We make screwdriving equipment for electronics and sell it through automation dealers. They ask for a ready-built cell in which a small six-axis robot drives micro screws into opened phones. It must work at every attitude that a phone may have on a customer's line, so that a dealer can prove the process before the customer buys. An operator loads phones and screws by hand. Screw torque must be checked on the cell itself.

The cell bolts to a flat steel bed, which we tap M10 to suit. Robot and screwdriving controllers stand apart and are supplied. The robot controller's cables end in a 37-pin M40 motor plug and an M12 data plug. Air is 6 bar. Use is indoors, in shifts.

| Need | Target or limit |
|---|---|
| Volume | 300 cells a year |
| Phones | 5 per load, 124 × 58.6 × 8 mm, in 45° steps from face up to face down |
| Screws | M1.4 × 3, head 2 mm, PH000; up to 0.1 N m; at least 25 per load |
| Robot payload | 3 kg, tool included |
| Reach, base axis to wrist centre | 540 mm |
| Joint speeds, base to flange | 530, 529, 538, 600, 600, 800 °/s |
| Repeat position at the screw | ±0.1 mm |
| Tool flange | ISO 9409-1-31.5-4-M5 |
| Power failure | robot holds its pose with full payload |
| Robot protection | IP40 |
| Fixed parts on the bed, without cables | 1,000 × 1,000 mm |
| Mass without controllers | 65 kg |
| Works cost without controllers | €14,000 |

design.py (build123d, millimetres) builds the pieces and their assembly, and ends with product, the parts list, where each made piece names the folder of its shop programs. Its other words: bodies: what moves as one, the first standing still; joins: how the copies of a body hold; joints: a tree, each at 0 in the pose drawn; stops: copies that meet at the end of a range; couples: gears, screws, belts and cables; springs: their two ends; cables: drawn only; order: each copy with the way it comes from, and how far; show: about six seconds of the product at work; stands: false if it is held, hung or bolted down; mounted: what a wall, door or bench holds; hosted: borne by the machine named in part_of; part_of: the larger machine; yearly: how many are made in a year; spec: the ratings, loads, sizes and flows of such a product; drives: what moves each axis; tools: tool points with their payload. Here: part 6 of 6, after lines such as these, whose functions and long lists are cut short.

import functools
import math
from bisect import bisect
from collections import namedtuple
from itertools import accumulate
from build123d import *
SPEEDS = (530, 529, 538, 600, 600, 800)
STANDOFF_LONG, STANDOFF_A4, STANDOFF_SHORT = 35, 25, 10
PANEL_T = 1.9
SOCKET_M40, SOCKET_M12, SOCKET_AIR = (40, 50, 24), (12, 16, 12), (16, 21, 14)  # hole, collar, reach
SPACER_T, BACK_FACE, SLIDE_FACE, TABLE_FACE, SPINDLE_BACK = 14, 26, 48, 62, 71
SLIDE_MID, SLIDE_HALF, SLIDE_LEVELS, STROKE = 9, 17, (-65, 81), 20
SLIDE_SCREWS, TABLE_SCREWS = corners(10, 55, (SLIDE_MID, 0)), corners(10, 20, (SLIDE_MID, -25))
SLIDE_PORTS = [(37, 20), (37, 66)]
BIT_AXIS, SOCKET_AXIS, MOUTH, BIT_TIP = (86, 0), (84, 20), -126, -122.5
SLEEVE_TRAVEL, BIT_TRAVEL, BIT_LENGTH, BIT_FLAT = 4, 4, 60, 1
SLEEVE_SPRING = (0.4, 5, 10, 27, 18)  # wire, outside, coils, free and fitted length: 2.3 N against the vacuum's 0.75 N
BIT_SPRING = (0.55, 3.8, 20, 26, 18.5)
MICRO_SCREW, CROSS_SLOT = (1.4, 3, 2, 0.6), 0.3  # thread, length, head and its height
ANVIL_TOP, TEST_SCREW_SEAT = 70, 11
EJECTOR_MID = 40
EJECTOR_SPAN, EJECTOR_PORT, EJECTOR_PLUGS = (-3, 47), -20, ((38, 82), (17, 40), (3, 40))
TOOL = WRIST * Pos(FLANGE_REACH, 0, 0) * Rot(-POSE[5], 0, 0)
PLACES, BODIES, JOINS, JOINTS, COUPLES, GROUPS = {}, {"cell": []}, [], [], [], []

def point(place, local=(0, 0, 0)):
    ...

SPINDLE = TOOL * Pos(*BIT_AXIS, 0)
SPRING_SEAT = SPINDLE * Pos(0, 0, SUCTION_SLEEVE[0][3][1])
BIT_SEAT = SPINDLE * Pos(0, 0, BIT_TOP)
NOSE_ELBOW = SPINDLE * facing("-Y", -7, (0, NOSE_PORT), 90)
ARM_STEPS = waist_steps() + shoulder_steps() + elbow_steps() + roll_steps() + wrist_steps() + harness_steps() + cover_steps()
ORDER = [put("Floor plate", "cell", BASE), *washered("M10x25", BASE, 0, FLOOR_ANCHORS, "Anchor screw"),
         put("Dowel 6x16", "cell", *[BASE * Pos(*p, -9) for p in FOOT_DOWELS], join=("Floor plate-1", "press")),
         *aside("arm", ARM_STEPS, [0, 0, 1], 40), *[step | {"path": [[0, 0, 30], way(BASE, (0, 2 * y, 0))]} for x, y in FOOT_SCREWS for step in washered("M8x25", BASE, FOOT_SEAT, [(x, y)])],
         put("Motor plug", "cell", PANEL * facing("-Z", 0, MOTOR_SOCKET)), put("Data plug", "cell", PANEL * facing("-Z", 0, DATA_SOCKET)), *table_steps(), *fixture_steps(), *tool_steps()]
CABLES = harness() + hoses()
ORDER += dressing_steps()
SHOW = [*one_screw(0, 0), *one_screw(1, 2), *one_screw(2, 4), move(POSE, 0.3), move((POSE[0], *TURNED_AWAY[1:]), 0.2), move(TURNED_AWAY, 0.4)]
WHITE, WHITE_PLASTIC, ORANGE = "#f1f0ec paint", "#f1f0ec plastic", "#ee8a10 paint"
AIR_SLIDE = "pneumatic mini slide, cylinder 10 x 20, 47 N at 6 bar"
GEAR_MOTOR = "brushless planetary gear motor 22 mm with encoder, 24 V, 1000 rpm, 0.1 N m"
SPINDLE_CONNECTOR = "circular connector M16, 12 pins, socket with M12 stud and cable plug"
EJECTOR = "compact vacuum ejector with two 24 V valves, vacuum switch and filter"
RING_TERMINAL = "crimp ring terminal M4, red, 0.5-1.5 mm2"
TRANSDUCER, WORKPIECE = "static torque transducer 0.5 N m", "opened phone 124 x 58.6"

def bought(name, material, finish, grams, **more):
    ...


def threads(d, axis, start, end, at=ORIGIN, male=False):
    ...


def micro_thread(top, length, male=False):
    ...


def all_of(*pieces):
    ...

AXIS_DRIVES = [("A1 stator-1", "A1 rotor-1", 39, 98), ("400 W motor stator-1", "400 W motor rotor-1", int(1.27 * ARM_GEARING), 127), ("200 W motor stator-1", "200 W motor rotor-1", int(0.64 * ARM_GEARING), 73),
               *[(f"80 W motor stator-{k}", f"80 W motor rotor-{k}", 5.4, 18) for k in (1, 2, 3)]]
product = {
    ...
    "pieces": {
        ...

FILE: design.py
        "Earth terminal": bought(RING_TERMINAL, "copper, tinned", "tin", 0.56),
        "Terminal sleeve": bought(RING_TERMINAL, "PVC", "red plastic", 0.08),
        "Nut M4": {"bought": "ISO4032 M4"},
        "Wave washer M4": {"bought": "DIN137 M4"},
        "Column plug": bought("flush hole plug 32", "TPE", WHITE_PLASTIC, 2),
        "Forearm plug": bought("flush hole plug 42", "TPE", WHITE_PLASTIC, 3),
        "Belt window plug": bought("flush hole plug 42", "TPE", WHITE_PLASTIC, 3),
        "Cover sleeve 4": bought("knurled compression limiter for M3, 3.2 x 4.5 x 4", "brass", "brass", 0.27),
        "Cover sleeve 2.5": bought("knurled compression limiter for M3, 3.2 x 4.5 x 2.5", "brass", "brass", 0.17),
        "A1 motor socket": bought("power bulkhead M12 x 1, M-coded, 5 poles and earth, with potted wires, 630 V, 8 A", "brass", "nickel", 14, threads=threads(SOCKET_M12[0], "Z", 0, -PANEL_T - 4, male=True) + threads(SOCKET_M12[0], "Z", 3, SOCKET_M12[2], male=True)),
        "A1 motor plug": bought("cable plug M12, M-coded, 5 poles and earth, with a cord grip for two leads, 630 V, 8 A", "zinc", "black plastic", 14, threads=threads(SOCKET_M12[0], "Z", 4, SOCKET_M12[2])),
        "Harness holder": bought("latching cable clamp 22 x 22 on an M3 stud", "PA6", "black plastic", 1.6, threads=threads(3, "Z", 0, -4, male=True)),
        "Elbow holder": bought("latching cable clamp 14.5 x 9.5, ribbed, on an M3 stud", "PA6", "black plastic", 0.9, threads=threads(3, "Z", 0, -4, male=True)),
        "Lead grip": bought("slit strain relief grommet 12 x 10 for four leads", "rubber NBR", "black rubber", 0.8),
        "Twin clamp": bought("hinged twin cable clamp for two 3.5 mm leads, one M3 screw", "PA6", "black plastic", 1.9),
        "Trunnion bush": bought("ribbed cable bushing for a 24 hole, bore 21, 25 long", "PA6", "black plastic", 3.3),
        "Lead guard": bought("glass-epoxy insulating tube 58 x 60, cut to 23", "FR4", "green", 7.8),
        "Motor plug": bought("cable plug M40, 37 pins, 400 V, 9 A, with cord grip", "zinc", "black plastic", 220, threads=threads(SOCKET_M40[0], "Z", 4, SOCKET_M40[2])),
        "Data plug": bought("moulded cable plug M12, 8 poles, 30 V, 2 A", "zinc", "black plastic", 14, threads=threads(SOCKET_M12[0], "Z", 4, SOCKET_M12[2])),
        "Standoff 35": bought("hexagon standoff M3 x 35, male and female", "steel", "zinc steel", 7, threads=threads(3, "Z", 0, -6, male=True) + threads(3, "Z", STANDOFF_LONG, STANDOFF_LONG - 8)),
        "Standoff 25": bought("hexagon standoff M3 x 25, male and female", "steel", "zinc steel", 5, threads=threads(3, "Z", 0, -6, male=True) + threads(3, "Z", STANDOFF_A4, STANDOFF_A4 - 8)),
        "Standoff 6": bought("hexagon standoff M3 x 6, male 10 and female", "steel", "zinc steel", 1.5, threads=threads(3, "Z", 0, -10, male=True) + threads(3, "Z", 6, 1)),
        "Board spacer": bought("hexagon standoff M3 x 10, tapped through", "brass", "nickel", 1.6, threads=threads(3, "Z", 0, STANDOFF_SHORT)),
        "Motor socket": bought("circular panel connector M40, 37 pins, 400 V, 9 A", "brass", "nickel", 135, threads=threads(SOCKET_M40[0], "Z", 0, -PANEL_T - 4, male=True) + threads(SOCKET_M40[0], "Z", 3, SOCKET_M40[2], male=True)),
        "Motor socket nut": bought("panel nut M40 x 1.5", "brass", "nickel", 10, threads=threads(SOCKET_M40[0], "Z", 0, -3)),
        "Data socket": bought("data bulkhead M12 x 1, 8 pins, shielded, 30 V, 2 A", "brass", "nickel", 14, threads=threads(SOCKET_M12[0], "Z", 0, -PANEL_T - 4, male=True) + threads(SOCKET_M12[0], "Z", 3, SOCKET_M12[2], male=True)),
        "Data socket nut": bought("panel nut M12 x 1", "brass", "nickel", 1.2, threads=threads(SOCKET_M12[0], "Z", 0, -3)),
        "Signal socket": bought("signal bulkhead M12 x 1, 8 poles, push-pull, 30 V, 2 A", "brass", "nickel", 14, threads=threads(SOCKET_M12[0], "Z", 0, -PANEL_T - 4, male=True)),
        "Signal socket nut": bought("panel nut M12 x 1", "brass", "nickel", 1.2, threads=threads(SOCKET_M12[0], "Z", 0, -3)),
        "Air coupling": bought("pneumatic multi-coupling M16 for four 3 mm tubes, panel mount", "brass", "nickel", 24, threads=threads(SOCKET_AIR[0], "Z", 0, -PANEL_T - 4, male=True)),
        "Air coupling nut": bought("panel nut M16 x 1", "brass", "nickel", 2.0, threads=threads(SOCKET_AIR[0], "Z", 0, -3)),
        "Slide body": bought(AIR_SLIDE, "aluminium", "aluminium", 260, threads=threads(4, "X", BACK_FACE, BACK_FACE + 10, SLIDE_SCREWS) + threads(5, "Y", SLIDE_MID - SLIDE_HALF, SLIDE_MID - SLIDE_HALF + 6, SLIDE_PORTS)),
        "Slide table": bought(AIR_SLIDE, "aluminium", "steel", 170, threads=threads(4, "X", TABLE_FACE, TABLE_FACE - 7.5, TABLE_SCREWS)),
        "Spindle motor": bought(GEAR_MOTOR, "steel", "black paint", 190),
        "Spindle motor shaft": bought(GEAR_MOTOR, "steel", "bright steel", 12),
        "Bit": bought("screwdriver bit PH000, 4 mm shank with flat, stepped blade, 60 long, hardened", "tool steel", "bright steel", 2.2),
        "Spindle socket": bought(SPINDLE_CONNECTOR, "brass", "nickel", 14, threads=threads(12, "Z", 0, -6, male=True)),
        "Spindle plug": bought(SPINDLE_CONNECTOR, "brass", "nickel", 24),
        "Plug boot": bought(SPINDLE_CONNECTOR, "PA6", "black plastic", 5),
        "Lamp": {"bought": "LED 3", "finish": "#35e06a plastic"},
        "Ejector": bought(EJECTOR, "aluminium", "aluminium", 45, threads=[t for x, into in zip(EJECTOR_SPAN, (6, -6)) for t in threads(5, "X", x, x + into, [(EJECTOR_MID, EJECTOR_PORT)])]),
        "Ejector valves": bought(EJECTOR, "PA6", "black plastic", 40),
        "Vacuum switch": bought(EJECTOR, "PC", "#b9b6b0 plastic", 14),
        "Switch plug": bought(EJECTOR, "PA6", "black plastic", 3),
        "Filter bowl": bought(EJECTOR, "PC", "clear", 8),
        "White elbow": bought("push-in elbow M5, 4 mm tube, swivelling, white", "brass and PBT", "white plastic", 5, threads=threads(5, "Z", 0, -4, male=True)),
        "Black elbow": bought("push-in elbow M5, 4 mm tube, swivelling, black", "brass and PBT", "black plastic", 5, threads=threads(5, "Z", 0, -4, male=True)),
        "Cable tie": bought("cable tie 3.6 wide, strain relief, cut off", "PA6", "black plastic", 0.3, flexible=True),
        "Bundle tie": bought("cable tie 3.6 wide, cut off", "PA6", "black plastic", 0.3, flexible=True),
        "Cable tag": bought("clip-on marker tag 28 x 8 for a 4 mm lead", "PVC", "white plastic", 0.7),
        "Torque checker": bought(TRANSDUCER, "aluminium", ORANGE, 270),
        "Checker anvil": bought(TRANSDUCER, "steel", "bright steel", 26),
        "Checker lamp": bought(TRANSDUCER, "PC", "#8cff66 plastic", 0.1),
        "Checker plug": bought(TRANSDUCER, "brass", "nickel", 12),
        "Checker foot": bought("spacer washer 3.2 x 8 x 1.5", "stainless steel", "stainless steel", 0.5),
        "Rundown adapter": bought("run-down adapter for M1.4, 4 mm hexagon shank", "steel", "bright steel", 6, threads=micro_thread(TEST_SCREW_SEAT, 4)),
        "Test screw": bought("hardened test screw M1.4 x 3, head 2, cross recess PH000", "steel", "nickel", 0.05, threads=micro_thread(0, MICRO_SCREW[1], male=True)),
        "Phone shell": bought(WORKPIECE, "aluminium", "aluminium", 30, prop=True),
        "Phone works": bought(WORKPIECE, "ABS", "#232326 plastic", 45, prop=True),
        "Phone shields": bought(WORKPIECE, "steel", "nickel", 4, prop=True),
        "Weld bead": bought("TIG filler rod ER4043, laid as a bead", "aluminium", "aluminium", 9),
        "Post cap": bought("profile end cap 40 x 40, slot 8", "PA6", "black plastic", 6),
        "Table cap": bought("profile end cap 160 x 40, slot 8", "PA6", "black plastic", 24),
        "Floor bracket": bought("floor bracket for profile 40, 155 high", "aluminium", "black paint", 220),
        "Slot nut M6": bought("T-slot nut for profile, slot 8, M6, steel", "mild steel", "zinc steel", 13, threads=threads(6, "Z", 1.2, -6.4)),
        "Slot nut M8": bought("T-slot nut for profile, slot 8, M8, steel", "mild steel", "zinc steel", 13, threads=threads(8, "Z", 1.2, -6.4)),
        "Slot connector": bought("butt connector for profile, slot 8: self-cutting sleeve with screw and nut", "mild steel", "zinc steel", 26),
        "Anchor screw M10x25": {"bought": "ISO4762 M10x25", "finish": "zinc steel", "hosted": True},
        "Button screw M3x6": {"bought": "ISO7380 M3x6", "finish": "zinc steel"},
        "Button screw M3x8": {"bought": "ISO7380 M3x8", "finish": "zinc steel"},
        "Button screw M3x12": {"bought": "ISO7380 M3x12", "finish": "zinc steel"},
        "Button screw M3x20": {"bought": "ISO7380 M3x20", "finish": "zinc steel"},
        "Button screw M5x6": {"bought": "ISO7380 M5x6", "finish": "zinc steel"},
        "Button screw M8x16": {"bought": "ISO7380 M8x16", "finish": "zinc steel"},
        "Button screw M8x20": {"bought": "ISO7380 M8x20", "finish": "zinc steel"},
        "Countersunk screw M2x6": {"bought": "ISO10642 M2x6", "finish": "zinc steel"},
        "Dowel 3x10": bought("hardened dowel pin 3 m6 x 10, steel, ISO 8734", "hardened steel, 60 HRC", "ground steel", 0.55),
        "Dowel 4x12": bought("hardened dowel pin 4 m6 x 12, steel, ISO 8734", "hardened steel, 60 HRC", "ground steel", 1.2),
        "Dowel 5x16": {"bought": "ISO2338 5x16"},
        "Dowel 5x24": {"bought": "ISO2338 5x24"},
        "Dowel 6x16": {"bought": "ISO2338 6x16"},
        "Screw M3x8": {"bought": "ISO4762 M3x8", "finish": "zinc steel"},
        "Screw M3x10": {"bought": "ISO4762 M3x10", "finish": "zinc steel"},
        "Screw M3x12": {"bought": "ISO4762 M3x12", "finish": "zinc steel"},
        "Screw M3x14": {"bought": "ISO4762 M3x14", "finish": "zinc steel"},
        "Screw M3x20": {"bought": "ISO4762 M3x20", "finish": "zinc steel"},
        "Screw M3x25": {"bought": "ISO4762 M3x25", "finish": "zinc steel"},
        "Screw M3x30": {"bought": "ISO4762 M3x30", "finish": "zinc steel"},
        "Screw M3x35": {"bought": "ISO4762 M3x35", "finish": "zinc steel"},
        "Screw M3x40": {"bought": "ISO4762 M3x40", "finish": "zinc steel"},
        "Screw M4x10": {"bought": "ISO4762 M4x10", "finish": "zinc steel"},
        "Screw M4x12": {"bought": "ISO4762 M4x12", "finish": "zinc steel"},
        "Screw M4x14": {"bought": "ISO4762 M4x14", "finish": "zinc steel"},
        "Screw M4x16": {"bought": "ISO4762 M4x16", "finish": "zinc steel"},
        "Screw M4x20": {"bought": "ISO4762 M4x20", "finish": "zinc steel"},
        "Screw M4x30": {"bought": "ISO4762 M4x30", "finish": "zinc steel"},
        "Screw M4x80": {"bought": "ISO4762 M4x80", "finish": "zinc steel"},
        "Screw M5x12": {"bought": "ISO4762 M5x12", "finish": "zinc steel"},
        "Screw M5x16": {"bought": "ISO4762 M5x16", "finish": "zinc steel"},
        "Screw M5x20": {"bought": "ISO4762 M5x20", "finish": "zinc steel"},

        "Screw M5x25": {"bought": "ISO4762 M5x25", "finish": "zinc steel"},
        "Screw M6x16": {"bought": "ISO4762 M6x16", "finish": "zinc steel"},
        "Screw M6x20": {"bought": "ISO4762 M6x20", "finish": "zinc steel"},
        "Screw M6x35": {"bought": "ISO4762 M6x35", "finish": "zinc steel"},
        "Screw M8x25": {"bought": "ISO4762 M8x25", "finish": "zinc steel"},
        "Screw M8x30": {"bought": "ISO4762 M8x30", "finish": "zinc steel"},
        "Set screw M3x3": {"bought": "ISO4026 M3x3"},
        "Set screw M3x5": {"bought": "ISO4026 M3x5"},
        "Set screw M4x6": {"bought": "ISO4026 M4x6"},
        "Set screw M2.5x3": {"bought": "ISO4026 M2.5x3"},
        "Washer M6": {"bought": "ISO7089 M6"},
        "Washer M8": {"bought": "ISO7089 M8"},
        "Washer M10": {"bought": "ISO7089 M10"},
    },
    "bodies": BODIES,
    "joins": JOINS,
    "joints": JOINTS,
    "couples": COUPLES,
    # The axes' ranges are the controller's; within a degree beyond them A1 to A3 meet their buffers, and A4 and A5 the ends of their grooves.
    "stops": [*[{"joint": "feed", "at": end, "between": ["Slide table-1", "Slide body-1"]} for end in (0, STROKE)],
              *[{"joint": "sleeve", "at": end, "between": ["Suction sleeve-1", other]} for end, other in ((0, "Nose bush-1"), (SLEEVE_TRAVEL, "Nose-1"))],
              *[{"joint": "bit float", "at": end, "between": ["Bit-1", "Set screw M2.5x3-1"]} for end in (0, BIT_TRAVEL)]],
    "springs": [{"copy": "Sleeve spring-1", "from": ["sleeve", point(SPRING_SEAT)], "to": ["spindle", point(SPRING_SEAT, (0, 0, SLEEVE_SPRING[4]))]},
                {"copy": "Bit spring-1", "from": ["blade", point(BIT_SEAT)], "to": ["bit", point(BIT_SEAT, (0, 0, BIT_SPRING[4]))]}],
    "drives": [*[{"joint": f"A{k + 1}", "by": [stator, rotor], "rated": rated, "peak": peak, "speed": SPEEDS[k], "brake": True} for k, (stator, rotor, rated, peak) in enumerate(AXIS_DRIVES)],
               {"joint": "feed", "by": ["Slide body-1", "Slide table-1"], "rated": 35, "peak": 47, "speed": 300},
               {"joint": "bit", "by": ["Spindle motor-1", "Spindle motor shaft-1"], "rated": 0.1, "peak": 0.3, "speed": 6000}],
    "tools": [{"on": "Tool flange-1", "at": point(TOOL), "payload_kg": 3}],
    # Supply rails, all from the controller's cabinet, which holds their fuses and the mains switch, and is left out:
    #   325 V DC link, six inverter channels, 8 A peak each (A1, A2), 5 A (A3), 2.5 A (A4 to A6): motor socket, one orange lead to each motor.
    #     Each motor has six pins of its own there (three phases, earth, brake pair), so nothing is spliced; the 37th goes to the earth stud.
    #   24 V, 3 A brake output: motor socket, the brake pair in each orange lead; the A1 brake has a lead of its own.
    #   24 V, 0.5 A logic: data socket, grey lead to the resolver board, which makes its own 5 V and 3.3 V and answers on the same lead.
    #   Resolvers A1 to A6, 7 V rms, 40 mA: one green lead each, from the board's six plugs, which earth the screens.
    #   Thermal protectors: a pair in each green lead; that of A1 leaves by the motor's own socket, in a green lead of its own to the same
    #     plug on the board. The board joins the six in one loop and reports it.
    #   Protective earth: motor socket, a wire to the stud on the connector plate, and a core in each orange lead to the motor's frame and so to its link.
    #     The lead's screen is crimped with that core at both ends, as a second path: together 0.05 ohm to the A6 motor.
    #   User signals, 24 V, 2 A, and four air lines, 6 bar: from the connector plate to the elbow cap.
    #   Tool, from the screwdriving controller by the outer bundle: spindle motor and encoder 24 V, 3 A, and 10 mA for the lamp (grey); two ejector valves and the vacuum switch 24 V, 0.2 A (black).
    #   Torque checker and its lamp, 24 V, 0.1 A: a black lead from its rear socket to that controller's torque input.
    #   Air (blue): 6 bar to the ejector; two lines to the slide from that controller's 5/2 valve with its exhaust throttles.
    #   The stop button is on the pendant. Its two channels cut the DC link and the brake output, and the springs close all six brakes.
    #     They also drop the screwdriving controller's safety relay, which cuts the spindle's 24 V and lets a spring-return 3/2 valve vent both of the slide's lines.
    "cables": CABLES,
    "order": ORDER,
    "show": SHOW,
    "stands": False,
    "part_of": "stand with a tapped steel bed",  # the cell is a machine of its own, and only bolted to this
    "mounted": all_of("Floor plate", "Floor bracket", "Anchor screw M10x25"),
    # 26.5 kg of arm; tool, floor plate, table and fixture are an estimated 29 kg.
    "spec": {"grams": 55500, "ip": 40, "mates": [["Tool flange-1", "PCD 31.5"]],
             "flows": [{"of": "air", "bar": -0.6, "in": point(SPINDLE, (0, 0, MOUTH + 0.2)), "out": point(NOSE_ELBOW, (15, 0, 12)), "bore": 0.3}]},
}
